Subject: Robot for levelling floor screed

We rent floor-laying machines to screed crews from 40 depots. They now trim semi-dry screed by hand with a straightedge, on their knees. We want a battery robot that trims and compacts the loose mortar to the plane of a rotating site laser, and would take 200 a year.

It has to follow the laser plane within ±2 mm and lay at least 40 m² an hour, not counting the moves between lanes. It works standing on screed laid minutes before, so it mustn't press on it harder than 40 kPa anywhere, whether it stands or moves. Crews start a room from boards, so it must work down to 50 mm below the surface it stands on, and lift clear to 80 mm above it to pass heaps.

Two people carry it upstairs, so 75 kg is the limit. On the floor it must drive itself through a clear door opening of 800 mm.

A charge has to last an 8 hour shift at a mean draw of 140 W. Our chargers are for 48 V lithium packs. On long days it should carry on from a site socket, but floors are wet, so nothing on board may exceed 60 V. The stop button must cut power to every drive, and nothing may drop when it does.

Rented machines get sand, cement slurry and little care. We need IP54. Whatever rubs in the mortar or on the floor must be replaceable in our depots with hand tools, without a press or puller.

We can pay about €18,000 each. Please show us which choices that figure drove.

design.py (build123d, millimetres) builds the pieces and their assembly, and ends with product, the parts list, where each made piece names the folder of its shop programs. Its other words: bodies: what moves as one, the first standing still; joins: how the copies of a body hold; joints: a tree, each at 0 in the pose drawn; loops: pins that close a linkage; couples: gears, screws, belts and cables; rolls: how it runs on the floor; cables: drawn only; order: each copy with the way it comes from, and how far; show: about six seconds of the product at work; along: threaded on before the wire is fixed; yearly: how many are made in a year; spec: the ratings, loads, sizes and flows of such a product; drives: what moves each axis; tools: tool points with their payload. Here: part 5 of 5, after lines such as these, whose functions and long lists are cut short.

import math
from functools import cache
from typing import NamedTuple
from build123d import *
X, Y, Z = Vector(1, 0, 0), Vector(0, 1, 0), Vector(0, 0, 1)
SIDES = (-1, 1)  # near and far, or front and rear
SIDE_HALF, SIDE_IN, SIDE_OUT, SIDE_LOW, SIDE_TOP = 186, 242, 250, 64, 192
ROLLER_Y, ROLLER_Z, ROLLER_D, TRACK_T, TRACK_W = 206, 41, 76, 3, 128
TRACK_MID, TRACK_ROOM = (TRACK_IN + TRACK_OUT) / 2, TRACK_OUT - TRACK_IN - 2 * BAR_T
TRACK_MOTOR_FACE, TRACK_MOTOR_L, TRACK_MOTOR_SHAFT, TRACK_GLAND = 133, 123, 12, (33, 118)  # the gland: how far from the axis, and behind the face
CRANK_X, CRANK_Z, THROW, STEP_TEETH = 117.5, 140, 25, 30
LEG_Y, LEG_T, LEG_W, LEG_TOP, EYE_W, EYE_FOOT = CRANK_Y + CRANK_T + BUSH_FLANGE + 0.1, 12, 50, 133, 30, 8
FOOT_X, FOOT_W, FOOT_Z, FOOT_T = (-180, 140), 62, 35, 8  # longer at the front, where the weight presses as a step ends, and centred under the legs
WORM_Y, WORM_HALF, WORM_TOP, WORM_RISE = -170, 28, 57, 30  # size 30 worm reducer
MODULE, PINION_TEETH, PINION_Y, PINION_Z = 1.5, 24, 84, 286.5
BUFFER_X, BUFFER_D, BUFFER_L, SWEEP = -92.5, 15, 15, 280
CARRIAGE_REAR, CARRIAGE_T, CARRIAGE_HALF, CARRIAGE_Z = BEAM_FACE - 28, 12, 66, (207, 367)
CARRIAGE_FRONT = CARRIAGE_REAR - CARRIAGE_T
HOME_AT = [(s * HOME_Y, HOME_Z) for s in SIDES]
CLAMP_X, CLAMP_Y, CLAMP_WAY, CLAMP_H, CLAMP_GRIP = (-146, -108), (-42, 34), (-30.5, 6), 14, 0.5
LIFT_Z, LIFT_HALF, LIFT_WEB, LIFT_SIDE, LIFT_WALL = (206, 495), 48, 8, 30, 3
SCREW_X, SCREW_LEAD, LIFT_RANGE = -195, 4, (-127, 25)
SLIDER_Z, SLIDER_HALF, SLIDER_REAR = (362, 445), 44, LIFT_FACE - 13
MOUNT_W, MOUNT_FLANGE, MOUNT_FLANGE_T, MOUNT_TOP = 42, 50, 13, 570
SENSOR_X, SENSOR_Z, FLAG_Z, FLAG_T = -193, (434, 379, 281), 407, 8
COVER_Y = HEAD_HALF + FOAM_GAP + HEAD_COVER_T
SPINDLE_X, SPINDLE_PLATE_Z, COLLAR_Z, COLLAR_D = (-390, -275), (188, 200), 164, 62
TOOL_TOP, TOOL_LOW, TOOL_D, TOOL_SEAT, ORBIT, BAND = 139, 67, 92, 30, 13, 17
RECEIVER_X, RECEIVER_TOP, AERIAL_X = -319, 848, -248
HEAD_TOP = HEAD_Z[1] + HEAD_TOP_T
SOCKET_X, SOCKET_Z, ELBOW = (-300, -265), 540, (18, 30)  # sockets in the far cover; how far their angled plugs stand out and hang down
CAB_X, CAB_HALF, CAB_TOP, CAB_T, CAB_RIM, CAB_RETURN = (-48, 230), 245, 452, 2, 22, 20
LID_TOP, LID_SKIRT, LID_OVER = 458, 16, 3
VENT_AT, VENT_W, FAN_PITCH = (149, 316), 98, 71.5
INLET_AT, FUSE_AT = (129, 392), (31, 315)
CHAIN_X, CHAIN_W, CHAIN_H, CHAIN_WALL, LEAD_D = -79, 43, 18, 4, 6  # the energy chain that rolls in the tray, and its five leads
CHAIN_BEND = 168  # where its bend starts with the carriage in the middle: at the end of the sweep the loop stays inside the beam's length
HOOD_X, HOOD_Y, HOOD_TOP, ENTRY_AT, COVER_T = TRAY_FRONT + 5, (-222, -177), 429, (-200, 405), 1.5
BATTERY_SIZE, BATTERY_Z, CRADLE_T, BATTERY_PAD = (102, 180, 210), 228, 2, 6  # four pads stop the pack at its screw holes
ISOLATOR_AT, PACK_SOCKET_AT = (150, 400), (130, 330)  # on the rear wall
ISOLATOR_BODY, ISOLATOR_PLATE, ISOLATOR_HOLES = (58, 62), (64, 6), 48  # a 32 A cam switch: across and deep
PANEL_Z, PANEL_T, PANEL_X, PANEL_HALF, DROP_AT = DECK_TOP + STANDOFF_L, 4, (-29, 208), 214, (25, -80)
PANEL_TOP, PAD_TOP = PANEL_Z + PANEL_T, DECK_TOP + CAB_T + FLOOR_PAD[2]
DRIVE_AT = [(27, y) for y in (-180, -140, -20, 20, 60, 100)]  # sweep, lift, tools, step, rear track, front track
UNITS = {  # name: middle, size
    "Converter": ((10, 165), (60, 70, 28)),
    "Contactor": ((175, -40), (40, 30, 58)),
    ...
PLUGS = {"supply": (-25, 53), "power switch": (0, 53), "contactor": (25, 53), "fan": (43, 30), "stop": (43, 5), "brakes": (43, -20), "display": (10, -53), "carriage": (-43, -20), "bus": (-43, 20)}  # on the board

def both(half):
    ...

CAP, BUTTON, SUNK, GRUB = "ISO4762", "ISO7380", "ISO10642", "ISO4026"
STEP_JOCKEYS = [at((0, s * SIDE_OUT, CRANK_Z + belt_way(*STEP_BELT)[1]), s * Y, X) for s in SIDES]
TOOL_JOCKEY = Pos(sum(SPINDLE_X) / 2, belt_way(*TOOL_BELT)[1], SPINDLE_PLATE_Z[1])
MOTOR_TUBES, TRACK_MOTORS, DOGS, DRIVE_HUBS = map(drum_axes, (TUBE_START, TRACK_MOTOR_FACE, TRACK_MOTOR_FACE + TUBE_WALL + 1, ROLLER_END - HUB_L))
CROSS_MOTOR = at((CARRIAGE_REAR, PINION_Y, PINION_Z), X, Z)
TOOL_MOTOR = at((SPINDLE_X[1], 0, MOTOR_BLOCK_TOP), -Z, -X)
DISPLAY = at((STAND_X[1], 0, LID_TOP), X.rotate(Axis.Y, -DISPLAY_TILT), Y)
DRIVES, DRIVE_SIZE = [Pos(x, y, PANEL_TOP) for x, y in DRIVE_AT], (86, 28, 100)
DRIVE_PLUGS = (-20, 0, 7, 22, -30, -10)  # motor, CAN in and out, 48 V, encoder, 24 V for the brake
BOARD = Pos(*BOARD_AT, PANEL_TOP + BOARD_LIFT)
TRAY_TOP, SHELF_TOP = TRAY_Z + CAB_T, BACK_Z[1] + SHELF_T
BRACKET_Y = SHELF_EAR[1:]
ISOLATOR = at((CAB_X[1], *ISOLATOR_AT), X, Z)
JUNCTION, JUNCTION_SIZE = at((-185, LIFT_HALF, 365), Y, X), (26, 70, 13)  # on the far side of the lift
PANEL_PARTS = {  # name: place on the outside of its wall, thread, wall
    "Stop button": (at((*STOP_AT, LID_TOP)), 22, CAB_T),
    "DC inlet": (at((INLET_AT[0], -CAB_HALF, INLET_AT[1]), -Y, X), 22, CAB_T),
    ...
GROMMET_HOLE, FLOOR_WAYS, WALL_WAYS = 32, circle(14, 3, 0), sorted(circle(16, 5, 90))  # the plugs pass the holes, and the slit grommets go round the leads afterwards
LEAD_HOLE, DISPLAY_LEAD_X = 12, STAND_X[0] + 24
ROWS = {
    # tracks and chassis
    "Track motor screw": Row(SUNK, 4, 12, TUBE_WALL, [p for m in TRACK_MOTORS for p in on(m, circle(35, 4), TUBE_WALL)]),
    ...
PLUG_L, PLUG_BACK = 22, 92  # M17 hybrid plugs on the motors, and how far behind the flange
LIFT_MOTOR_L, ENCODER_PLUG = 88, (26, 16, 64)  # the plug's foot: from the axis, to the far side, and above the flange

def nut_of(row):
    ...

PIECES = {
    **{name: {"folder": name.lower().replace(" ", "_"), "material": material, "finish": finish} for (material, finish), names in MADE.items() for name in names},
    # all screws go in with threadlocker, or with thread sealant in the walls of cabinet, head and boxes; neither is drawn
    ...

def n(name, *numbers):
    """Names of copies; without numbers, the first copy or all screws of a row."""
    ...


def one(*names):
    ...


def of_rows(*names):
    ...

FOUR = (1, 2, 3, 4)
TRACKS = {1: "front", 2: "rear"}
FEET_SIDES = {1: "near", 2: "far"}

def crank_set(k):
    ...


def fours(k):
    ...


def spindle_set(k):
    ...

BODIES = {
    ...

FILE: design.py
    **{f"{end} drive roller": [f"{name}-{k}" for name in ("Roller tube", "Drive hub", "Hub bearing inner", "Hub washer", "Hub screw", "Drum bearing outer", "Drum seal", "Track motor shaft", "Drive dog", "Dog set screw")]
       + n("Drive pin", *fours(k)) + n("Dog bush", *fours(k)) for k, end in TRACKS.items()},
    **{f"{end} idler roller": n("Roller tube", k + 2) + n("Idler hub", 2 * k - 1, 2 * k) + n("Roller bearing outer", 2 * k - 1, 2 * k) + n("Idler seal", 2 * k - 1, 2 * k) for k, end in TRACKS.items()},
    **{f"{side} jockey": n("Step jockey roller", k) for k, side in FEET_SIDES.items()},
    "cross shaft": one("Cross shaft", "Step motor output", "Worm key", "Worm set screw", "Bearing spacer") + crank_set(3) + crank_set(4),
    **{f"{side} front crank": n("Crank stub", k) + crank_set(k) for k, side in FEET_SIDES.items()},
    **{f"{side} foot": n("Foot", k) + [copy for j in (k, k + 2) for copy in n("Leg", j) + n("Leg eye", j) + n("Leg bush", j) + n("Pin felt", j) + n("Eye screw", 2 * j - 1, 2 * j) + n("Foot screw", 2 * j - 1, 2 * j)]
       for k, side in FEET_SIDES.items()},
    "carriage": one("Carriage plate", "Cross motor", "Lift back plate", "Shelf", "Cable clamp", "Lift channel", "Lower end block", "Upper end block", "Motor mount", "Lift motor", "Floating bearing outer",
                    "Chain bracket", "Junction box", "Pinion guard", "Motor plate")
    + [copy for name in ("Buffer block", "Buffer", "Cross sensor", "Lift rail", "Fixed bearing outer") for copy in n(name, 1, 2)]
    + n("Cross block", *FOUR) + n("Carriage spacer", *FOUR) + n("Cross sensor nut", *FOUR) + n("Lift sensor", 1, 2, 3) + n("Motor plate washer", 1, 2, 3) + n("Clamp nut")
    + of_rows("Block screw", "Buffer block screw", "Cross motor screw", "Spacer screw", "Shelf screw", "Clamp screw", "Lift base screw", "Lift rail screw", "End block screw", "Mount screw", "Lift motor screw",
              "Sensor screw", "Junction screw", "Bracket screw", "Motor plate screw"),
    "pinion": one("Pinion", "Cross motor shaft", "Pinion set screw"),
    "lift screw": one("Ball screw", "Lock sleeve", "Lock nut", "Lift coupling", "Lift motor shaft", "Floating bearing inner", "Screw circlip") + n("Fixed bearing inner", 1, 2) + n("Lift coupling screw"),
    "head": one("Slider", "Ball nut", "Sensor flag", "Head back plate", "Head front", "Head top plate", "Near head cover", "Far head cover", "Tool deck", "Motor block", "Spindle plate", "Tool box", "Tool belt",
                "Tool jockey", "Tool motor", "Laser receiver", "Aerial", "Tool socket", "Receiver socket", "Breather", "Tool box gasket")
    + [copy for name in ("Lift block", "Post", "Spindle bearing outer", "Head corner seal", "Tool box corner seal") for copy in n(name, *FOUR)]
    + [copy for name in ("Spindle housing", "Spindle seal", "Tool box washer", "Head dowel", "Cover gasket", "Collar wiper") for copy in n(name, 1, 2)]
    + n("Small panel nut", 4, 5, 6) + n("Large panel nut", 4) + n("Cover shim", *range(1, 13))
    + of_rows("Slider screw", "Ball nut screw", "Flag screw", "Head screw", "Collar screw", "Lower post screw", "Upper post screw", "Tool motor screw", "Head back screw", "Tool box screw", "Head foot screw",
              "Top front screw", "Top rear screw", "Receiver screw", "Cover front screw", "Cover screw", "Tool jockey screw"),
    "tool jockey": one("Tool jockey roller"),
    "front tool": spindle_set(1),
    "rear tool": spindle_set(2) + one("Tool sleeve", "Tool coupling", "Tool motor shaft") + n("Tool coupling screw"),
}


def pairs(how, name, other, numbers, host=lambda k: k):
    return [[f"{name}-{k}", f"{other}-{host(k)}", how] for k in numbers]


def half(k):
    return (k + 1) // 2


def shared(how, name, count, hosts):
    """Joins the copies of a piece to their hosts, as many to each."""
    return [[f"{name}-{k + 1}", hosts[k * len(hosts) // count], how] for k in range(count)]


OUTER_BAR_COPIES, SIDE_BOX_COPIES, COVER_COPIES = one("Outer track bar", "Rear track bar"), one("Near side box", "Far side box"), one("Near head cover", "Far head cover")


NUT_HOSTS = {
    "Outer bed screw": ["Slider bed-1"] * 3 + ["Slider bed-2"] * 3, "Inner bed screw": ["Slider bed-1"] * 3 + ["Slider bed-2"] * 3, "Strip screw": ["Slider bed-1"] * 6 + ["Slider bed-2"] * 6,
    "Deck screw": ["Rear deck-1"] * 4, "Rear floor screw": ["Rear deck-1"] * 2, "Top front screw": ["Head front-1"] * 4, "Cover front screw": ["Head front-1"] * 4,
    "Wall screw": ["Near cabinet side-1"] * 4 + ["Far cabinet side-1"] * 4, "Lid screw": ["Near cabinet side-1"] * 2 + ["Far cabinet side-1"] * 2 + ["Cabinet tub-1"] * 2 + ["Rear wall-1"] * 2,
    "Tray screw": ["Cabinet tub-1"] * 3, "Hood screw": ["Cabinet tub-1"] * 2, "Rear wall screw": ["Cabinet tub-1"] * 4, "Cradle screw": ["Rear wall-1"] * 4,
}
JOINS = [  # a bearing's ring listed as pressed has the usual light fit (shaft k6, seat M7), and is drawn near its nominal size
    *pairs("press", "Sensor target", "Beam", (1, 2), lambda k: 1), *pairs("press", "Head dowel", "Slider", (1, 2), lambda k: 1),
    *pairs("press", "Hanger dowel", "Drive hanger", (2, 3), half), *pairs("press", "Hanger dowel", "Outer drive hanger", (1, 5), lambda k: 1), *pairs("press", "Hanger dowel", "Rear drive hanger", (4, 6), lambda k: 1),
    *shared("press", "Bar standoff", 4, [OUTER_BAR_COPIES[0], *n("Inner track bar", 1, 2), OUTER_BAR_COPIES[1]]), *shared("press", "Panel standoff", 4, one("Cabinet tub")),
    *shared("press", "Hub seal", 2, OUTER_BAR_COPIES), *pairs("press", "Idler seal", "Idler hub", FOUR), *shared("press", "Flinger", 2, one("Front spindle", "Rear spindle")),
    *[[nut, host, "press"] for row, hosts in NUT_HOSTS.items() for nut, host in zip(n(nut_of(row)), hosts)],
    *pairs("press", "Drive hub", "Roller tube", (1, 2)), *pairs("press", "Idler hub", "Roller tube", FOUR, lambda k: half(k) + 2),
    *pairs("press", "Drum bearing outer", "Roller tube", (1, 2)), *pairs("press", "Drum seal", "Roller tube", (1, 2)),  # the inner ring slides on the motor's tube
    *pairs("press", "Drive pin", "Drive hub", range(1, 9), lambda k: half(half(k))), *pairs("press", "Dog bush", "Drive dog", range(1, 9), lambda k: half(half(k))), *pairs("press", "Drive pin", "Dog bush", range(1, 9)),
    ["Hub bearing outer-1", "Outer drive hanger-1", "press"], ["Hub bearing outer-2", "Rear drive hanger-1", "press"],  # the inner ring slides on to the stub, and the hub screw clamps it
    *pairs("press", "Roller bearing outer", "Idler hub", FOUR), *pairs("press", "Roller bearing inner", "Idler axle", FOUR, half),
    ["Torque bush-1", "Torque arm-1", "press"], *pairs("clamp", "Crank", "Crank stub", (1, 2)), *pairs("clamp", "Crank", "Cross shaft", (3, 4), lambda k: 1),
    *pairs("clamp", "Locking bush", "Crank stub", (1, 2)),
    *pairs("press", "Crank bearing outer", "Crank housing", range(1, 7), half), *pairs("press", "Crank bearing inner", "Crank stub", FOUR, half),
    *pairs("press", "Crank bearing inner", "Cross shaft", range(5, 9), lambda k: 1),
    *pairs("press", "Crank cap", "Crank housing", (1, 2)), *pairs("press", "Crank pin", "Crank", FOUR), *pairs("press", "Leg bush", "Leg eye", FOUR),
    *pairs("press", "Spindle bearing outer", "Spindle housing", FOUR, half), *pairs("press", "Spindle seal", "Spindle housing", (1, 2)),
    *pairs("press", "Spindle bearing inner", "Front spindle", (1, 2), lambda k: 1), *pairs("press", "Spindle bearing inner", "Rear spindle", (3, 4), lambda k: 1),
    ["Floating bearing outer-1", "Lower end block-1", "press"],  # the screw's journal slides in the inner ring
    ["Lift coupling-1", "Ball screw-1", "clamp"], ["Lift coupling-1", "Lift motor shaft-1", "clamp"], ["Tool coupling-1", "Rear spindle-1", "clamp"], ["Tool coupling-1", "Tool motor shaft-1", "clamp"],
    ["Floor grommet-1", "Cabinet tub-1", "press"], ["Wall grommet-1", "Cabinet tub-1", "press"],
    *pairs("glue", "Battery pad", "Battery cradle", FOUR, lambda k: 1), *shared("glue", "Floor pad", 4, one("Cabinet tub")), *shared("glue", "Cabinet pad", 2, one("Cabinet tub")),
    *shared("glue", "Side box gasket", 2, one("Near side plate", "Far side plate")), *shared("glue", "Cover gasket", 2, COVER_COPIES), ["Tool box gasket-1", "Tool deck-1", "glue"],
    *shared("glue", "Hub wiper", 4, 2 * SIDE_BOX_COPIES), *shared("glue", "Collar wiper", 2, one("Tool box")),
    *shared("glue", "Side box corner seal", 8, SIDE_BOX_COPIES), *shared("glue", "Side box foot seal", 2, SIDE_BOX_COPIES), *shared("glue", "Tool box corner seal", 4, one("Tool box")),
    *shared("glue", "Head corner seal", 4, one("Head front")), *shared("glue", "Cabinet corner seal", 8, one("Near cabinet side", "Far cabinet side")),
    *pairs("press", "Stand insert", "Display stand", (1, 2), lambda k: 1), *pairs("press", "Hood insert", "Cable hood", (1, 2), lambda k: 1),  # knurled inserts, pressed in hot
]


def joint(name, on_body, moves, point, axis, **more):
    return {"name": name, "type": "hinge", "on": on_body, "moves": moves, "at": list(point), "axis": list(axis), **more}


PIN_Z = CRANK_Z + THROW
JOINTS = [
    *[j for s, end in zip(SIDES, TRACKS.values()) for j in (
        joint(f"{end} track", "chassis", f"{end} drive roller", (s * TRACK_MID, ROLLER_Y, ROLLER_Z), X),
        joint(f"{end} idler", "chassis", f"{end} idler roller", (s * TRACK_MID, -ROLLER_Y, ROLLER_Z), X))],
    joint("step", "chassis", "cross shaft", (CRANK_X, 0, CRANK_Z), Y),
    *[joint(f"{side} jockey", "chassis", f"{side} jockey", place.position, Y) for place, side in zip(STEP_JOCKEYS, FEET_SIDES.values())],
    *[j for s, side in zip(SIDES, FEET_SIDES.values()) for j in (
        joint(f"{side} crank", "chassis", f"{side} front crank", (-CRANK_X, s * SIDE_OUT, CRANK_Z), Y),
        joint(f"{side} leg", "cross shaft", f"{side} foot", (CRANK_X, s * (LEG_Y + LEG_T / 2), PIN_Z), Y))],
    joint("sweep", "chassis", "carriage", (CARRIAGE_REAR, 0, PINION_Z), Y, type="slide", range=both(SWEEP)),
    joint("pinion", "carriage", "pinion", (CARRIAGE_REAR, PINION_Y, PINION_Z), X),
    joint("lift", "carriage", "head", (SCREW_X, 0, sum(SLIDER_Z) / 2), Z, type="slide", range=LIFT_RANGE),
    joint("lift screw", "carriage", "lift screw", (SCREW_X, 0, LIFT_Z[1]), Z),
    joint("rear tool", "head", "rear tool", (SPINDLE_X[1], 0, SPINDLE_PLATE_Z[0]), Z),
    joint("front tool", "head", "front tool", (SPINDLE_X[0], 0, SPINDLE_PLATE_Z[0]), Z),
    joint("tool jockey", "head", "tool jockey", TOOL_JOCKEY.position, Z),
]
COUPLES = [
    *[{"follows": f"{end} idler", "drive": f"{end} track", "between": n("Roller tube", k + 2, k), "belt": f"Track belt-{k}"} for k, end in TRACKS.items()],
    *[{"follows": f"{side} crank", "drive": "step", "ratio": 1, "between": [f"Front step pulley-{k}", f"Step pulley-{k}"], "belt": f"Step belt-{k}"} for k, side in FEET_SIDES.items()],
    {"follows": "pinion", "drive": "sweep", "ratio": 360 / (math.pi * MODULE * PINION_TEETH), "between": one("Pinion", "Rack")},
    {"follows": "lift screw", "drive": "lift", "ratio": -360 / SCREW_LEAD, "between": one("Ball screw", "Ball nut"), "unit": True},
    {"follows": "front tool", "drive": "rear tool", "ratio": 1, "between": n("Spindle pulley", 1, 2), "belt": "Tool belt-1"},
]
DRIVE_LIST = [
    *[{"joint": f"{end} track", "by": [f"Track motor-{k}", f"Track motor shaft-{k}"], "rated": 12, "peak": 18, "speed": 198, "brake": False} for k, end in TRACKS.items()],
    {"joint": "step", "by": one("Step motor", "Step motor output"), "rated": 18, "peak": 30, "speed": 360, "brake": False},
    {"joint": "sweep", "by": one("Cross motor", "Cross motor shaft"), "rated": 160, "peak": 400, "speed": 500, "brake": True},
    {"joint": "lift", "by": one("Lift motor", "Lift motor shaft"), "rated": 440, "peak": 1200, "speed": 40, "brake": True},
    {"joint": "rear tool", "by": one("Tool motor", "Tool motor shaft"), "rated": 3, "peak": 6, "speed": 3000, "brake": False},
]


# ---------------------------------------------------------------- order of assembly
def put(copies, way=None, travel=60, **more):
    return [{"put": [copies] if isinstance(copies, str) else copies, **({"from": list(way), "travel": travel} if way else {}), **more}]


def group(name, *steps):
    return [{"group": name, "steps": sum(steps, [])}]


def drive_in(name, *numbers, nuts=False):
    """The screws of a row, or its clinch nuts, each from its own side."""
    row, ways = ROWS[name], {}
    for k in numbers or range(1, len(row.seats) + 1):
        way = row.seats[k - 1][1] * (-1 if nuts else 1)
        ways.setdefault(tuple(round(v, 4) + 0 for v in way), []).append(f"{nut_of(name) if nuts else name}-{k}")
    return [step for way, copies in ways.items() for step in put(copies, way, 4 if nuts else row.length + (22 if row.kind == GRUB else 2))]


def clinch(name, *numbers):
    return drive_in(name, *numbers, nuts=True)


def bearing(name, k, way, travel=60):
    return put([f"{name} bearing inner-{k}", f"{name} bearing outer-{k}"], way, travel)


def wound(copy):
    return put(copy, in_place="wound")


def sealed(name, *numbers):
    return put(n(name, *numbers), in_place="poured")


def panel_in(name):
    place, d, _ = PANEL_PARTS[name]
    nut = f"{'Large' if d == 22 else 'Small'} panel nut-{[k for k, v in PANEL_PARTS.items() if v[1] == d].index(name) + 1}"
    return put(f"{name}-1", Plane(place).z_dir) + put(nut, -Plane(place).z_dir, 50)


def track_steps(k):
    s, a, b = SIDES[k - 1], 2 * k - 1, 2 * k  # a lies toward -x, b toward +x
    out, (inner, outer), bed, strips = s * X, (b, a) if k == 1 else (a, b), range(3 * k - 2, 3 * k + 1), range(6 * k - 5, 6 * k + 1)
    return (group(f"dog {k}", put(f"Drive dog-{k}"), put(n("Dog bush", *fours(k)), out, 20))
            + group(f"drum motor {k}", put(f"Motor tube-{k}"), put([f"Track motor-{k}", f"Track motor shaft-{k}"], -out, 140), drive_in("Track motor screw", *fours(k)), put(f"@dog {k}", out), drive_in("Dog set screw", k))
            + group(f"hub {k}", put(f"Drive hub-{k}"), put(n("Drive pin", *fours(k)), -out, 20))
            + group(f"drive roller {k}", put(f"Roller tube-{k}"), bearing("Drum", k, -out), put(f"Drum seal-{k}", -out), put(f"@hub {k}", out))
            + group(f"idler {k}", put(f"Roller tube-{k + 2}"), put(f"Idler hub-{a}", -X), put(f"Idler hub-{b}", X), bearing("Roller", a, -X), put(f"Idler axle-{k}", X, 200), bearing("Roller", b, X),
                    put(f"Idler seal-{a}", -X), put(f"Idler seal-{b}", X))
            + group(f"bed {k}", put(f"Slider bed-{k}"), clinch("Outer bed screw", *bed), clinch("Inner bed screw", *bed), clinch("Strip screw", *strips), put(n("Wear strip", a, b), -Z), drive_in("Strip screw", *strips))
            + group(f"inner hanger {k}", put(f"Drive hanger-{k}"), put(f"Hanger dowel-{inner}", out, 15))
            + group(f"outer hanger {k}", put("Outer drive hanger-1" if k == 1 else "Rear drive hanger-1"), bearing("Hub", k, -out), put(n("Hanger dowel", outer, k + 4), -out, 15))
            + group(f"outer bar {k}", put(OUTER_BAR_COPIES[k - 1]), put([f"Bar standoff-{outer}", f"Hub seal-{k}"], -out, 15))
            + group(f"hub cap {k}", put(f"Hub cap-{k}"), put(f"Hub cap ring-{k}", -out, 10))
            + group(f"track {k}", put(f"Inner track bar-{k}"), put(f"Bar standoff-{inner}", out, 15), put(f"@bed {k}", out), drive_in("Inner bed screw", *bed), put(f"Tie rod-{k}", out),
                    put(f"@inner hanger {k}", -out), drive_in("Tie screw", inner), put(f"Inner idler hanger-{k}", -out), put(f"Bar washer-{inner}", -out), drive_in("Bar screw", inner),
                    put(f"@drum motor {k}", -out, 140), drive_in("Tube screw", *fours(k)), put(f"@drive roller {k}", out, 140), put(f"@idler {k}", out), put(f"Axle sleeve-{k}", -out), drive_in("Sleeve set screw", k),
                    wound(f"Track belt-{k}"),  # the idler is let back, the slack belt goes on from the side until its guide drops into the grooves, and the idler is pushed out again
                    put(f"@outer bar {k}", out), drive_in("Outer bed screw", *bed), put(f"@outer hanger {k}", out), drive_in("Tie screw", outer), put(f"Idler hanger-{k}", out), put(f"Bar washer-{outer}", out),
                    drive_in("Bar screw", outer), drive_in("Tension screw", a, b), put(f"Axle washer-{k}", out), put(f"Axle circlip-{k}", out, 10),
                    put(f"Hub washer-{k}", out, 10), drive_in("Hub screw", k), put(f"@hub cap {k}", out), drive_in("Hub cap screw", *fours(k))))


def housing_steps(k):
    out = SIDES[(k + 1) % 2] * Y
    if k == 4:
        return put("Floating housing-1", out, 80) + bearing("Crank", 7, out, 80) + put("Bearing spacer-1", out, 80) + bearing("Crank", 8, out, 80)
    if k == 3:
        return group("housing 3", put("Crank housing-3"), bearing("Crank", 5, -out), bearing("Crank", 6, out)) + put("@housing 3", out, 80)
    # the stub stands on the anvil and takes its first bearing up to the circlip; the second is pressed on to stub and housing at once, by a sleeve that bears on both rings
    return (group(f"stub {k}", put(f"Crank stub-{k}"), put(f"Crank circlip-{k}", -out, 10), bearing("Crank", 2 * k - 1, out, 80))
            + group(f"housing {k}", put(f"Crank housing-{k}"), put(f"@stub {k}", -out, 80), bearing("Crank", 2 * k, out, 80)) + put(f"@housing {k}", out, 80))


def crank_steps(k, out):
    return (group(f"crank {k}", put(f"Leg eye-{k}"), put(f"Leg bush-{k}", -out), put(f"Pin felt-{k}", out), put(f"Crank pin-{k}", out), put(f"Crank-{k}", -out), drive_in("Pin set screw", k))
            + put(f"@crank {k}", out) + drive_in("Pinch screw", k))


def foot_steps(k):
    out, both_ = SIDES[k - 1] * Y, (k, k + 2)
    screws_ = [j for leg in both_ for j in (2 * leg - 1, 2 * leg)]
    return (put(n("Crank shim", *both_), out) + put(f"Crank key-{k}", Z, 10) + put(f"Step pulley-{k}", out) + put([f"Front step pulley-{k}", f"Locking bush-{k}"], out) + wound(f"Step belt-{k}")
            + put([f"Step jockey-{k}", f"Step jockey roller-{k}"], out) + drive_in("Step jockey screw", k) + put(f"Stub key-{k}", Z, 10)  # now the cranks' angle is set, and the locking bush tightened
            + group(f"side box {k}", put(SIDE_BOX_COPIES[k - 1]), sealed("Side box corner seal", *fours(k)), sealed("Side box foot seal", k), put(n("Hub wiper", *both_), -out))
            + put(f"Side box gasket-{k}", out) + put(n("Side box shim", *fours(k)), out) + put(f"@side box {k}", out) + drive_in("Side box screw", *fours(k)) + crank_steps(k, out) + crank_steps(k + 2, out)
            + group(f"foot {k}", put(f"Foot-{k}"), put(n("Leg", *both_), Z), drive_in("Foot screw", *screws_)) + put(f"@foot {k}", out) + drive_in("Eye screw", *screws_))


def spindle_steps(k):  # a tube through the open top backs the lower bearing's inner ring while the spindle goes in; the upper bearing follows, by a sleeve that bears on both rings
    return group(f"spindle {k}", put(f"Spindle housing-{k}"), bearing("Spindle", 2 * k - 1, -Z), put(f"Spindle seal-{k}", -Z), put(f"{TRACKS[k].title()} spindle-1", -Z, 120), bearing("Spindle", 2 * k, Z),
                 put(f"Spindle circlip-{k}", Z, 40), put(f"Spindle key-{k}", -Y, 10), put(f"Flinger-{k}", -Z, 70))


def cover_steps(k):
    inward = -SIDES[k - 1] * Y
    return group(f"cover {k}", put(COVER_COPIES[k - 1]), put(f"Cover gasket-{k}", inward), put(n("Cover shim", *range(6 * k - 5, 6 * k + 1)), inward))


def cabinet_side_steps(k):
    out = SIDES[k - 1] * Y
    fittings = drive_in("Vent screw") + panel_in("DC inlet") + panel_in("Fuse holder") if k == 1 else put("Fan-1", -out) + drive_in("Fan screw")
    return group(f"cabinet side {k}", put(f"{FEET_SIDES[k].title()} cabinet side-1"), clinch("Wall screw", *range(4 * k - 3, 4 * k + 1)), clinch("Lid screw", 2 * k - 1, 2 * k), sealed("Cabinet corner seal", *fours(k)),
                 put([f"Handle-{k}", f"Louvre-{k}"], out), put(f"Handle plate-{k}", -out), drive_in("Handle screw", 2 * k - 1, 2 * k), fittings)


ORDER = sum([
    track_steps(1), track_steps(2),
    group("deck", put("Rear deck-1"), clinch("Deck screw"), clinch("Rear floor screw")),
    group("arm", put("Torque arm-1"), put("Torque bush-1", -Y, 15)),
    group("worm", put(one("Step motor", "Step motor output")), put("@arm", -Y), drive_in("Worm screw"), put("Torque pin-1", -Y)),
    group("step drive", put("Cross shaft-1"), put("Worm key-1", Z, 10), put("@worm", -Y, 180), drive_in("Worm set screw"), put("Crank circlip-3", -Y, 70), put("Crank circlip-4", Y, 70)),
    put("@track 1"), put("@track 2", X),
    put("@step drive", Z, 90), put("@deck", Z), put("Far side plate-1", Y, 70), drive_in("Hanger screw", *range(9, 17)), drive_in("Deck screw", 3, 4),
    put("Near side plate-1", -Y, 70), drive_in("Hanger screw", *range(1, 9)), drive_in("Deck screw", 1, 2), drive_in("Blanking screw"), drive_in("Saddle screw"),
    *map(housing_steps, FOUR), drive_in("Housing screw"), drive_in("Torque pin screw"), put("Crank cap-1", Y, 15), put("Crank cap-2", -Y, 15), foot_steps(1), foot_steps(2),
    group("beam", put("Beam base-1"), put("Beam-1", Z), drive_in("Beam screw"), put(n("Sensor target", 1, 2), -X, 15), put(n("Gusset", 1, 2), Z), drive_in("Gusset screw"),
          put(n("Cross rail", 1, 2), -X), drive_in("Rail screw"), put(n("Cross block", 1, 3), -Y, 380), put(n("Cross block", 2, 4), Y, 380), drive_in("Rail end screw"), put("Rack-1", -X), drive_in("Rack screw"),
          put(n("End stop", 1, 2), -X), drive_in("Stop screw")),
    put("@beam", Z), drive_in("Base screw"),
    group("carriage", put("Carriage plate-1"), put("Motor plate-1", X), put(n("Motor plate washer", 1, 2, 3), -X), drive_in("Motor plate screw"),
          put(one("Cross motor", "Cross motor shaft"), -X), put("Pinion guard-1", X), drive_in("Cross motor screw"), put("Pinion-1", X), drive_in("Pinion set screw"),
          put(n("Cross sensor", 1, 2), -X), put(n("Cross sensor nut", 1, 2), -X), put(n("Cross sensor nut", 3, 4), X),
          put(n("Buffer block", 1, 2), X), drive_in("Buffer block screw"), put("Buffer-1", -Y), put("Buffer-2", Y)),
    put("@carriage", -X), drive_in("Block screw"), put(n("Carriage spacer", *FOUR), -X), put("Lift back plate-1", -X), drive_in("Spacer screw"),
    group("mount", put("Upper end block-1"), bearing("Fixed", 1, Z), bearing("Fixed", 2, Z), put("Motor mount-1", Z), drive_in("Mount screw")),
    group("lower end", put("Lower end block-1"), bearing("Floating", 1, -Z)),
    group("lift motor", put(one("Lift motor", "Lift motor shaft")), put("Lift coupling-1", -Z), drive_in("Lift coupling screw", 2)),
    group("lift", put("Lift channel-1"), put(n("Lift rail", 1, 2), -X), drive_in("Lift rail screw"), put(n("Lift block", 1, 3), Z, 140), put(n("Lift block", 2, 4), Z, 100),
          put("Slider-1", -X), drive_in("Slider screw"), put(n("Head dowel", 1, 2), -X, 15), put(one("Ball screw", "Ball nut"), -Z, 340), drive_in("Ball nut screw"), put("@lower end", -Z), put("@mount", Z, 80), drive_in("End block screw"),
          put("Screw circlip-1", -Z, 10), put("Lock sleeve-1", Z, 80), put("Lock nut-1", Z, 80), put("@lift motor", Z), drive_in("Lift motor screw"), drive_in("Lift coupling screw", 1), put("Junction box-1", Y), drive_in("Junction screw"),
          put(n("Lift sensor", 1, 2, 3), -Y), drive_in("Sensor screw"), put("Sensor flag-1", -Y), drive_in("Flag screw")),
    put("@lift", -X), drive_in("Lift base screw"), put("Shelf-1", X), drive_in("Shelf screw"),
    spindle_steps(1), spindle_steps(2),
    group("tool motor", put(one("Tool motor", "Tool motor shaft")), put("Tool coupling-1", -Z), drive_in("Tool coupling screw", 2)),
    group("tool deck", put("Tool deck-1"), put(n("Post", *FOUR), -Z), drive_in("Upper post screw"), put("Tool box gasket-1", -Z, 70), put("Motor block-1", Z), put("@tool motor", Z), drive_in("Tool motor screw"),
          put("Head back plate-1", X), drive_in("Head back screw")),
    group("tool box", put("Tool box-1"), sealed("Tool box corner seal", *FOUR), put(n("Collar wiper", 1, 2), Z, 90)),
    group("tool drive", put("Spindle plate-1"), put("@spindle 1", -Z, 80), put("@spindle 2", -Z, 80), drive_in("Collar screw"), put(n("Spindle pulley", 1, 2), Z), drive_in("Spindle set screw"),
          wound("Tool belt-1"), put(one("Tool jockey", "Tool jockey roller"), Z), drive_in("Tool jockey screw"),
          put("@tool deck", Z), drive_in("Lower post screw"), drive_in("Tool coupling screw", 1), put("@tool box", -Z, 150), put("Tool box washer-1", -Y), put("Tool box washer-2", Y), drive_in("Tool box screw")),
    group("front tool", put("Front sole-1"), put("Front tool-1", Z), drive_in("Sole screw", 1, 2, 3)),
    group("rear tool", put("Rear sole-1"), put("Tool sleeve-1", Z), put("Rear tool-1", Z), drive_in("Sole screw", 4, 5, 6)),
    group("tools", put("@tool drive"), put("@front tool", -Z), put("@rear tool", -Z), drive_in("Tool screw")),
    put("@tools", -X), drive_in("Head screw"),
    group("head front", put("Head front-1"), clinch("Top front screw"), clinch("Cover front screw"), panel_in("Breather")), put("@head front", -X), drive_in("Head foot screw"), sealed("Head corner seal", *FOUR),
    group("head top", put("Head top plate-1"), put("Laser receiver-1", Z), drive_in("Receiver screw"), panel_in("Aerial")), put("@head top", Z), drive_in("Top front screw"), drive_in("Top rear screw"),
    cover_steps(1), cover_steps(2), put("@cover 2", path=[[0, 1.5, 0], [0, 0, 350]]), panel_in("Tool socket"), panel_in("Receiver socket"), put("@cover 1", -Y), drive_in("Cover front screw"), drive_in("Cover screw"),
    cabinet_side_steps(1), cabinet_side_steps(2),
    group("electrics", put("Electrics panel-1"), put(n("Servo drive", *range(1, 7)) + one(*UNITS), Z), drive_in("Unit screw"),
          put(n("Board spacer", *FOUR), Z), put("Controller board-1", Z), drive_in("Board screw")),
    group("rear wall", put("Rear wall-1"), clinch("Cradle screw"), clinch("Lid screw", 7, 8), panel_in("Battery socket"), put("Isolator-1", -X), put("Isolator knob-1", X), drive_in("Isolator screw")),
    group("tray", put("Cable tray-1"), put("Chain bracket-2", Z), drive_in("Tray bracket screw")),
    group("hood", put("Cable hood-1"), put(n("Hood insert", 1, 2), -Y), put("Hood cover-1", -Y), drive_in("Hood cover screw")),
    group("cabinet", put("Cabinet tub-1"), clinch("Tray screw"), clinch("Hood screw"), clinch("Rear wall screw"), clinch("Lid screw", 5, 6),
          put("Floor grommet-1", Z, 10), put("Wall grommet-1", X, 10), put(n("Panel standoff", *FOUR), -Z, 15), put(n("Floor pad", *FOUR), Z), put(n("Cabinet pad", 1, 2), -Z),
          put("@electrics", path=[[0, 0, 30], [260, 0, 0]]), drive_in("Panel screw"), put("@rear wall", X), drive_in("Rear wall screw"), put("@cabinet side 1", -Y), put("@cabinet side 2", Y), drive_in("Wall screw"),
          put("@tray", -X), drive_in("Tray screw"), put("@hood", Z, 80), drive_in("Hood screw"), put("Battery cradle-1", X), drive_in("Cradle screw"), put(n("Battery pad", *FOUR), X)),
    put("@cabinet", path=[[0, 0, 5], [120, 0, 0]]), drive_in("Front floor screw"), drive_in("Rear floor screw"),
    put(one("Chain bracket", "Cable clamp"), Z), drive_in("Bracket screw"), drive_in("Clamp screw"), put(n("Clamp nut"), -Z, 15),
    group("display", put("Display stand-1"), put(n("Stand insert", 1, 2), -Z), put("Display-1", Plane(DISPLAY).z_dir), drive_in("Display screw")),
    group("lid", put("Lid-1"), put("Lid grommet-1", Z, 10), put("@display", Z), drive_in("Stand screw"), panel_in("Stop button"), panel_in("Power switch"), panel_in("Start button")),
    put("Lid gasket-1", Z), put(n("Lid spacer", *range(1, 9)), Z), put("@lid", Z), drive_in("Lid screw"), put("Battery-1", X, 110), drive_in("Battery screw"),
], [])

# ---------------------------------------------------------------- cables
def cable(d, *way, radius=None, finish="black rubber"):
    """A lead along corners, each rounded; a body's name stands before the corners that it carries."""
    corners = []
    for item in way:
        if isinstance(item, str):
            body = item
        else:
            corners.append((body, Vector(item)))
    legs = [(b[1] - a[1]).normalized() for a, b in zip(corners, corners[1:])]
    points = [(*corners[0], legs[0])]
    for (body, corner), before, after in zip(corners[1:], legs, legs[1:]):
        reach = (radius or 3.3 * d) * math.tan(math.radians(before.get_angle(after)) / 2)
        points += [(body, corner - before * reach, before), (body, corner + after * reach, after)]
    points.append((*corners[-1], legs[-1]))
    kept = [p for p, last in zip(points, [None] + points) if not last or (p[1] - last[1]).length > 0.5]
    return {"d": d, "finish": finish, "through": [[body, [round(v, 2) for v in point], [round(v, 3) for v in leg]] for body, point, leg in kept]}


def plug(name):
    return (BOARD * Pos(*PLUGS[name], 1.6)).position


def terminal(name, x=0, y=0):
    """A terminal on top of a boxed unit."""
    middle, size = UNITS[name]
    return Vector(middle[0] + x, middle[1] + y, PANEL_TOP + size[2])


def drive_top(k, socket=0):
    return Vector(DRIVE_AT[k][0] + DRIVE_PLUGS[socket], DRIVE_AT[k][1], PANEL_TOP + DRIVE_SIZE[2])


def over(point, z):
    return Vector(point.X, point.Y, z)


def behind(name, depth):
    place, _, wall = PANEL_PARTS[name]
    return (place * Pos(0, 0, -wall - depth)).position


def jumper(d, start, end, z, *between, **more):
    """Up from one terminal, across the cabinet at height z, and on to the other."""
    return cable(d, "chassis", start, over(start, z), *[(x, y, z) for x, y in between], over(end, z), end, **more)


LOOP_LOW, LOOP_HIGH = TRAY_TOP + CHAIN_H / 2, SHELF_TOP + CHAIN_H / 2
LOOP_R, CLAMP_Z = (LOOP_HIGH - LOOP_LOW) / 2, SHELF_TOP + (LEAD_D - CLAMP_GRIP) / 2


def round_the_loop(x):
    return (x, BRACKET_Y[1], LOOP_LOW), (x, CHAIN_BEND + LOOP_R, LOOP_LOW), "carriage", (x, CHAIN_BEND + LOOP_R, LOOP_HIGH), (x, BRACKET_Y[1], LOOP_HIGH)


# The energy chain is bought: 14 x 35 inside, radius 55, 460 long, with crossbars that open, so that leads go in with their plugs on.
CHAIN = [cable(CHAIN_H, "chassis", *round_the_loop(CHAIN_X + x), radius=LOOP_R, finish="black plastic") for x in both((CHAIN_W - CHAIN_H) / 2)]


def lane(k):
    """Where lead k lies under the clamp."""
    return -2 - 6.2 * k


def through_chain(start, k, turn, *rest):
    """Lead k of five side by side: from a terminal in the cabinet out through the hood, round the loop, and under the clamp on the shelf as far as x = turn."""
    x, y, z = CHAIN_X + 6.4 * (k - 2), ENTRY_AT[0] + WALL_WAYS[k][0], ENTRY_AT[1] + WALL_WAYS[k][1]
    inside = cable(LEAD_D, "chassis", start, over(start, z), (-24, y, z), (x, y, z), (x, -40, LOOP_LOW), (x, BRACKET_Y[1], LOOP_LOW))
    loop = cable(LEAD_D, "chassis", *round_the_loop(x), radius=LOOP_R)
    outside = cable(LEAD_D, "carriage", (x, BRACKET_Y[1], LOOP_HIGH), (x, lane(k), CLAMP_Z), (turn, lane(k), CLAMP_Z), *rest)
    return {**inside, "through": inside["through"] + loop["through"][1:-1] + outside["through"]}


def up_to_head(k, z):
    """The slack loop beside the head, and its way up into an angled plug."""
    y = COVER_Y + ELBOW[0]
    return (-218, y, z), "head", (SOCKET_X[k], y, z), (SOCKET_X[k], y, SOCKET_Z - ELBOW[1])


def through_floor(k):
    start, way, z = drive_top(k), Vector(DROP_AT) + Vector(FLOOR_WAYS[(k + 2) % 3]), 385 - 6 * k
    return "chassis", start, over(start, z), over(way, z), over(way, CRANK_Z + WORM_RISE)


def motor_plug(place, size, out=0):
    return (place * Pos(size / 2 + PLUG_L + out, 0, -PLUG_BACK)).position


def junction(x=0, y=0, z=0):
    return JUNCTION.position + Vector(x, JUNCTION_SIZE[2] / 2 + y, z)


def from_lid(d, name, depth, end, z):
    return jumper(d, behind(name, depth), end, z)


def inlet(x, *rest, finish):
    """A core from the back of the inlet."""
    start = behind("DC inlet", 30) + X * x
    return cable(3.2, "chassis", start, start + Y * 18, *rest, finish=finish)


def isolator(y, z, out=0):
    return ISOLATOR.position + Vector(-CAB_T - ISOLATOR_BODY[1] - out, y, z)


def pack(y, out=0):
    return behind("Battery socket", 25 + out) + Y * y


PLUS = "red rubber"

# Rails; nothing on board is over 60 V:
#   48 V pack: battery (54.6 V full) > battery socket > 25 A fuse, 80 mm behind the socket > isolator > bus terminal, 4 mm2
#   mains running and charging: a sealed 230 V unit stands off the screed, and gives 54.6 V, 12 A > inlet > diode > 15 A fuse > the pack's side of the isolator, 2.5 mm2;
#     it covers a sweep and the 24 V side, and the pack stays in to take the peaks and the braking energy
#   48 V drives: bus terminal > contactor > second contactor (50 A each) > drive fuse block, 4 mm2; 18.6 A if all motors ran at their rating, 10.4 A for the three of a sweep, 25 A for a second at their peak
#     from there each drive has its own fuse and twin lead of 1.5 mm2, so that a 10 A plug carries one motor only: 5 A for sweep and lift, 7.5 A for tools and step, 3 A for each track
#   precharge: first contactor > precharge relay > 47 ohm > drive fuse block, 1.2 A at most
#   24 V, 3 A: bus terminal > 4 mm2 > 3.15 A fuse in the side wall > converter > board > power switch; feeds safety relay, contactor coils, brakes, fan, display, sensors, receiver and radio, 1.6 A
#   3.3 V, 0.5 A: regulator on the board
# Drives, with leads of 6 mm (0.5 mm2 for power: 6 A, and twice that for seconds):
#   1 cross motor, encoder and 24 V brake, 2.7 A;  2 lift motor and 24 V brake, 2.7 A, and a second lead for its absolute encoder;  3 tool motor and Hall sensors, 5 A, by a socket on the head: these through the chain
#   4 step motor and absolute encoder, 5 A;  5 rear and 6 front track motor and Hall sensors, 1.6 A each: these three through the floor
# Board: "carriage" > chain > junction box > two cross and three lift sensors (inputs), and on by a socket on the head to the laser receiver and the radio (24 V, CAN);
#   "bus" > drives and tilt sensor (24 V, CAN);  "display" (24 V, CAN);  "fan" and "contactor" (low-side switches with diodes);  "stop" > safety relay;  "brakes" > brake inputs of drives 1 and 2
# Stop: both contacts of the stop button go to the safety relay. One of its outputs feeds the first contactor's coil; the other the precharge relay's and, through "stop", the second contactor's and both brakes.
#   So each channel alone opens every way to the drives, and the brakes fall in, without the firmware. The start button resets the relay, if the mirror contacts of both contactors and of the precharge relay are shut;
#   the board closes the second contactor a second later, and work is then started from the display or the remote.
CABLES = [
    *CHAIN,
    through_chain(drive_top(2), 0, -156, (-156, 75, CLAMP_Z), (-212, 75, CLAMP_Z), *up_to_head(0, 436)),
    through_chain(drive_top(0), 1, -162.5, (-162.5, 66, CLAMP_Z), (-205, 66, CLAMP_Z), (-205, 66, 410), motor_plug(CROSS_MOTOR, 42, 20), motor_plug(CROSS_MOTOR, 42)),
    through_chain(plug("carriage"), 2, -169, (-169, 30, CLAMP_Z), over(junction(y=2), CLAMP_Z + 9), junction(y=2, z=35)),
    through_chain(drive_top(1, 4), 3, -166.5, (-166.5, ENCODER_PLUG[1], MOUNT_TOP + 20), (SCREW_X + ENCODER_PLUG[0], ENCODER_PLUG[1], MOUNT_TOP + ENCODER_PLUG[2])),
    through_chain(drive_top(1), 4, -166.5, (-166.5, 2, MOUNT_TOP + 27)),
    cable(LEAD_D, "carriage", junction(y=6.5, z=20), junction(y=40, z=20), *up_to_head(1, 446)),
    cable(LEAD_D, "head", behind("Tool socket", 18), behind("Tool socket", 45), over(motor_plug(TOOL_MOTOR, 60, 20), 460), motor_plug(TOOL_MOTOR, 60, 20), motor_plug(TOOL_MOTOR, 60)),
    cable(4, "head", behind("Receiver socket", 18), behind("Receiver socket", 55), (RECEIVER_X - 3, 0, 560), (RECEIVER_X - 3, 0, HEAD_TOP - 14)),
    cable(3, "head", (RECEIVER_X + 4, 0, HEAD_TOP - 14), (RECEIVER_X + 4, 0, 574), (AERIAL_X, 0, 574), behind("Aerial", 12)),
    *[cable(2.5, "carriage", (SENSOR_X + 6, -LIFT_HALF - 3, z + 4), (-157, -LIFT_HALF - 3, z + 4), (-157, 30, z + 4), junction(28, z=dz), junction(13, z=dz)) for z, dz in zip(SENSOR_Z, (28, 18, -28))],
    *[cable(2.5, "carriage", (CARRIAGE_FRONT - 10, y, z), (-148, y, z), (-148, y, 334), junction(37, z=dz), junction(13, z=dz)) for (y, z), dz in zip(HOME_AT, (-5, -15))],
    cable(LEAD_D, *through_floor(3), (DROP_AT[0], WORM_Y + 30 + PLUG_L, CRANK_Z + WORM_RISE)),
    *[cable(LEAD_D, *through_floor(k), (gland.X, -20, 120), over(gland, 120), gland) for k, gland in zip((5, 4), [(m * Pos(TRACK_GLAND[0], 0, -TRACK_GLAND[1])).position for m in TRACK_MOTORS])],
    cable(7, "chassis", (300, BATTERY_SIZE[1] / 2, PACK_SOCKET_AT[1]), (300, *PACK_SOCKET_AT), behind("Battery socket", -32)),
    cable(4, "chassis", pack(-5), pack(-5, 23), terminal("Fuse block", 25, -5), finish=PLUS),
    cable(4, "chassis", pack(5), (86, PACK_SOCKET_AT[0] + 5, PACK_SOCKET_AT[1]), (86, -10, PACK_SOCKET_AT[1]), over(terminal("Bus terminal", -16), PACK_SOCKET_AT[1]), terminal("Bus terminal", -16)),
    cable(4, "chassis", terminal("Fuse block", -25, -12), over(terminal("Fuse block", -25, -12), ISOLATOR_AT[1] - 10), isolator(10, -10, 36), isolator(10, -10), finish=PLUS),
    cable(4, "chassis", isolator(-10, 10), isolator(-10, 10, 55), over(terminal("Bus terminal", 6), ISOLATOR_AT[1] + 10), terminal("Bus terminal", 6), finish=PLUS),
    inlet(-5, (98, -150, 375), over(terminal("Charging diode", -20), 375), terminal("Charging diode", -20), finish=PLUS),
    inlet(5, over(terminal("Bus terminal", -6, -8), 345), terminal("Bus terminal", -6, -8), finish="black rubber"),
    jumper(3.2, terminal("Charging diode", 20), terminal("Fuse block", -25, 14), 295, finish=PLUS),
    jumper(4, terminal("Bus terminal", 16, 8), terminal("Contactor", -10), 310, finish=PLUS), jumper(4, terminal("Contactor", 10), terminal("Second contactor", 10), 310, finish=PLUS),
    jumper(4, terminal("Second contactor", -10, 6), terminal("Drive fuse block", 38, -10), 368, finish=PLUS), jumper(4, terminal("Bus terminal", -6, 8), terminal("Drive fuse block", -40, 12), 385),
    *[jumper(5, terminal("Drive fuse block", 25 - 11 * k, 8), drive_top(k, 3), 380 - 6 * k) for k in range(6)],
    jumper(3.2, terminal("Contactor", 10, 8), terminal("Precharge relay", 10), 318, finish=PLUS), jumper(3.2, terminal("Precharge relay", -10), terminal("Precharge resistor", -10), 290, finish=PLUS),
    jumper(3.2, terminal("Precharge resistor", 10), terminal("Second contactor", -10, -4), 302, finish=PLUS), jumper(3, terminal("Safety relay", -40), terminal("Precharge relay"), 353),
    *[jumper(3, drive_top(k, 1 + k % 2), drive_top(k + 1, 1 + k % 2), 350) for k in range(5)],
    jumper(4, terminal("Bus terminal", 16, -8), behind("Fuse holder", 31) + Z * 5, 368, (85, -170), finish=PLUS),
    cable(3, "chassis", behind("Fuse holder", 19) + Z * 5, (FUSE_AT[0], -224, 345), (78, -205, 345), (78, -150, 300), (78, 135, 300), over(terminal("Converter", 22, -10), 300), terminal("Converter", 22, -10), finish=PLUS),
    jumper(3, terminal("Bus terminal", -16, 8), terminal("Converter", 15, -20), 285, (78, 0), (78, 125)),
    jumper(3, terminal("Converter", 0, -20), plug("supply"), 292, (78, 128), (78, -60)),
    jumper(3, plug("bus"), drive_top(0, 2), 360),
    jumper(3, drive_top(5, 2), terminal("Tilt sensor"), 344),
    jumper(3, plug("contactor"), terminal("Second contactor", 0, -8), 305),
    jumper(3, plug("stop"), terminal("Safety relay", 46), 378),
    jumper(3, terminal("Safety relay", 22), terminal("Contactor", 0, 8), 362), jumper(3, terminal("Safety relay", 36), terminal("Second contactor", 0, 8), 356),
    jumper(3, plug("brakes"), drive_top(0, 5) + Y * 3, 356, (60, -160)), jumper(3, drive_top(0, 5) - Y * 3, drive_top(1, 5), 346),
    cable(3, "chassis", plug("fan"), over(plug("fan"), 352), (210, -60, 352), (210, CAB_HALF - 15, 352), (VENT_AT[0] + 40, CAB_HALF - 15, 352)),
    from_lid(4, "Stop button", 45, terminal("Safety relay", -12), 390), from_lid(3, "Start button", 25, terminal("Safety relay", -24), 398), from_lid(3, "Power switch", 25, plug("power switch"), 405),
    cable(4, "chassis", plug("display"), over(plug("display"), 420), (DISPLAY_LEAD_X, 0, 420), (DISPLAY_LEAD_X, 0, LID_TOP + 18), (DISPLAY * Pos(0, 22, 0)).position),
]

TOUCH_DOWN = int(math.degrees(math.acos(1 - FOOT_Z / THROW)))  # crank angle at which the feet take the weight

product = {
    "name": "Screed levelling robot",
    "yearly": 200,
    "pieces": PIECES,
    "bodies": BODIES,
    "joins": JOINS,
    "joints": JOINTS,
    "loops": [{"between": [f"{side} foot", f"{side} front crank"], "at": [-CRANK_X, s * (LEG_Y + LEG_T / 2), PIN_Z], "axis": [0, 1, 0]} for s, side in zip(SIDES, FEET_SIDES.values())],
    "couples": COUPLES,
    "drives": DRIVE_LIST,
    "tools": [{"on": "Rear tool-1", "at": [SPINDLE_X[1] - ORBIT, 0, TOOL_LOW], "payload_kg": 5}],
    "rolls": {"along": [0, 1, 0], "wheels": [[f"{end} {wheel}", f"Roller tube-{k + j}"] for k, end in TRACKS.items() for wheel, j in (("track", 0), ("idler", 2))], "driven_by": "front track"},
    "cables": CABLES,
    "order": ORDER,
    "show": [
        {"move": {"lift": -TOOL_LOW + 2, "sweep": -SWEEP + 10, "rear tool": -720}, "seconds": 1.5},
        {"move": {"sweep": SWEEP - 10, "rear tool": -2160}, "seconds": 2, "steady": True},
        {"move": {"step": -TOUCH_DOWN, "lift": 0, "rear tool": -2880}, "seconds": 1},
        {"move": {"step": 0, "sweep": 0, "rear tool": -3600}, "seconds": 1},
        {"move": {"front track": 240, "rear track": 240}, "seconds": 1.2},
    ],
    "spec": {"size": [770, 750, None], "grams": 65000, "volts": 48, "watts": 140, "ip": 54, "run_hours": 8},
}
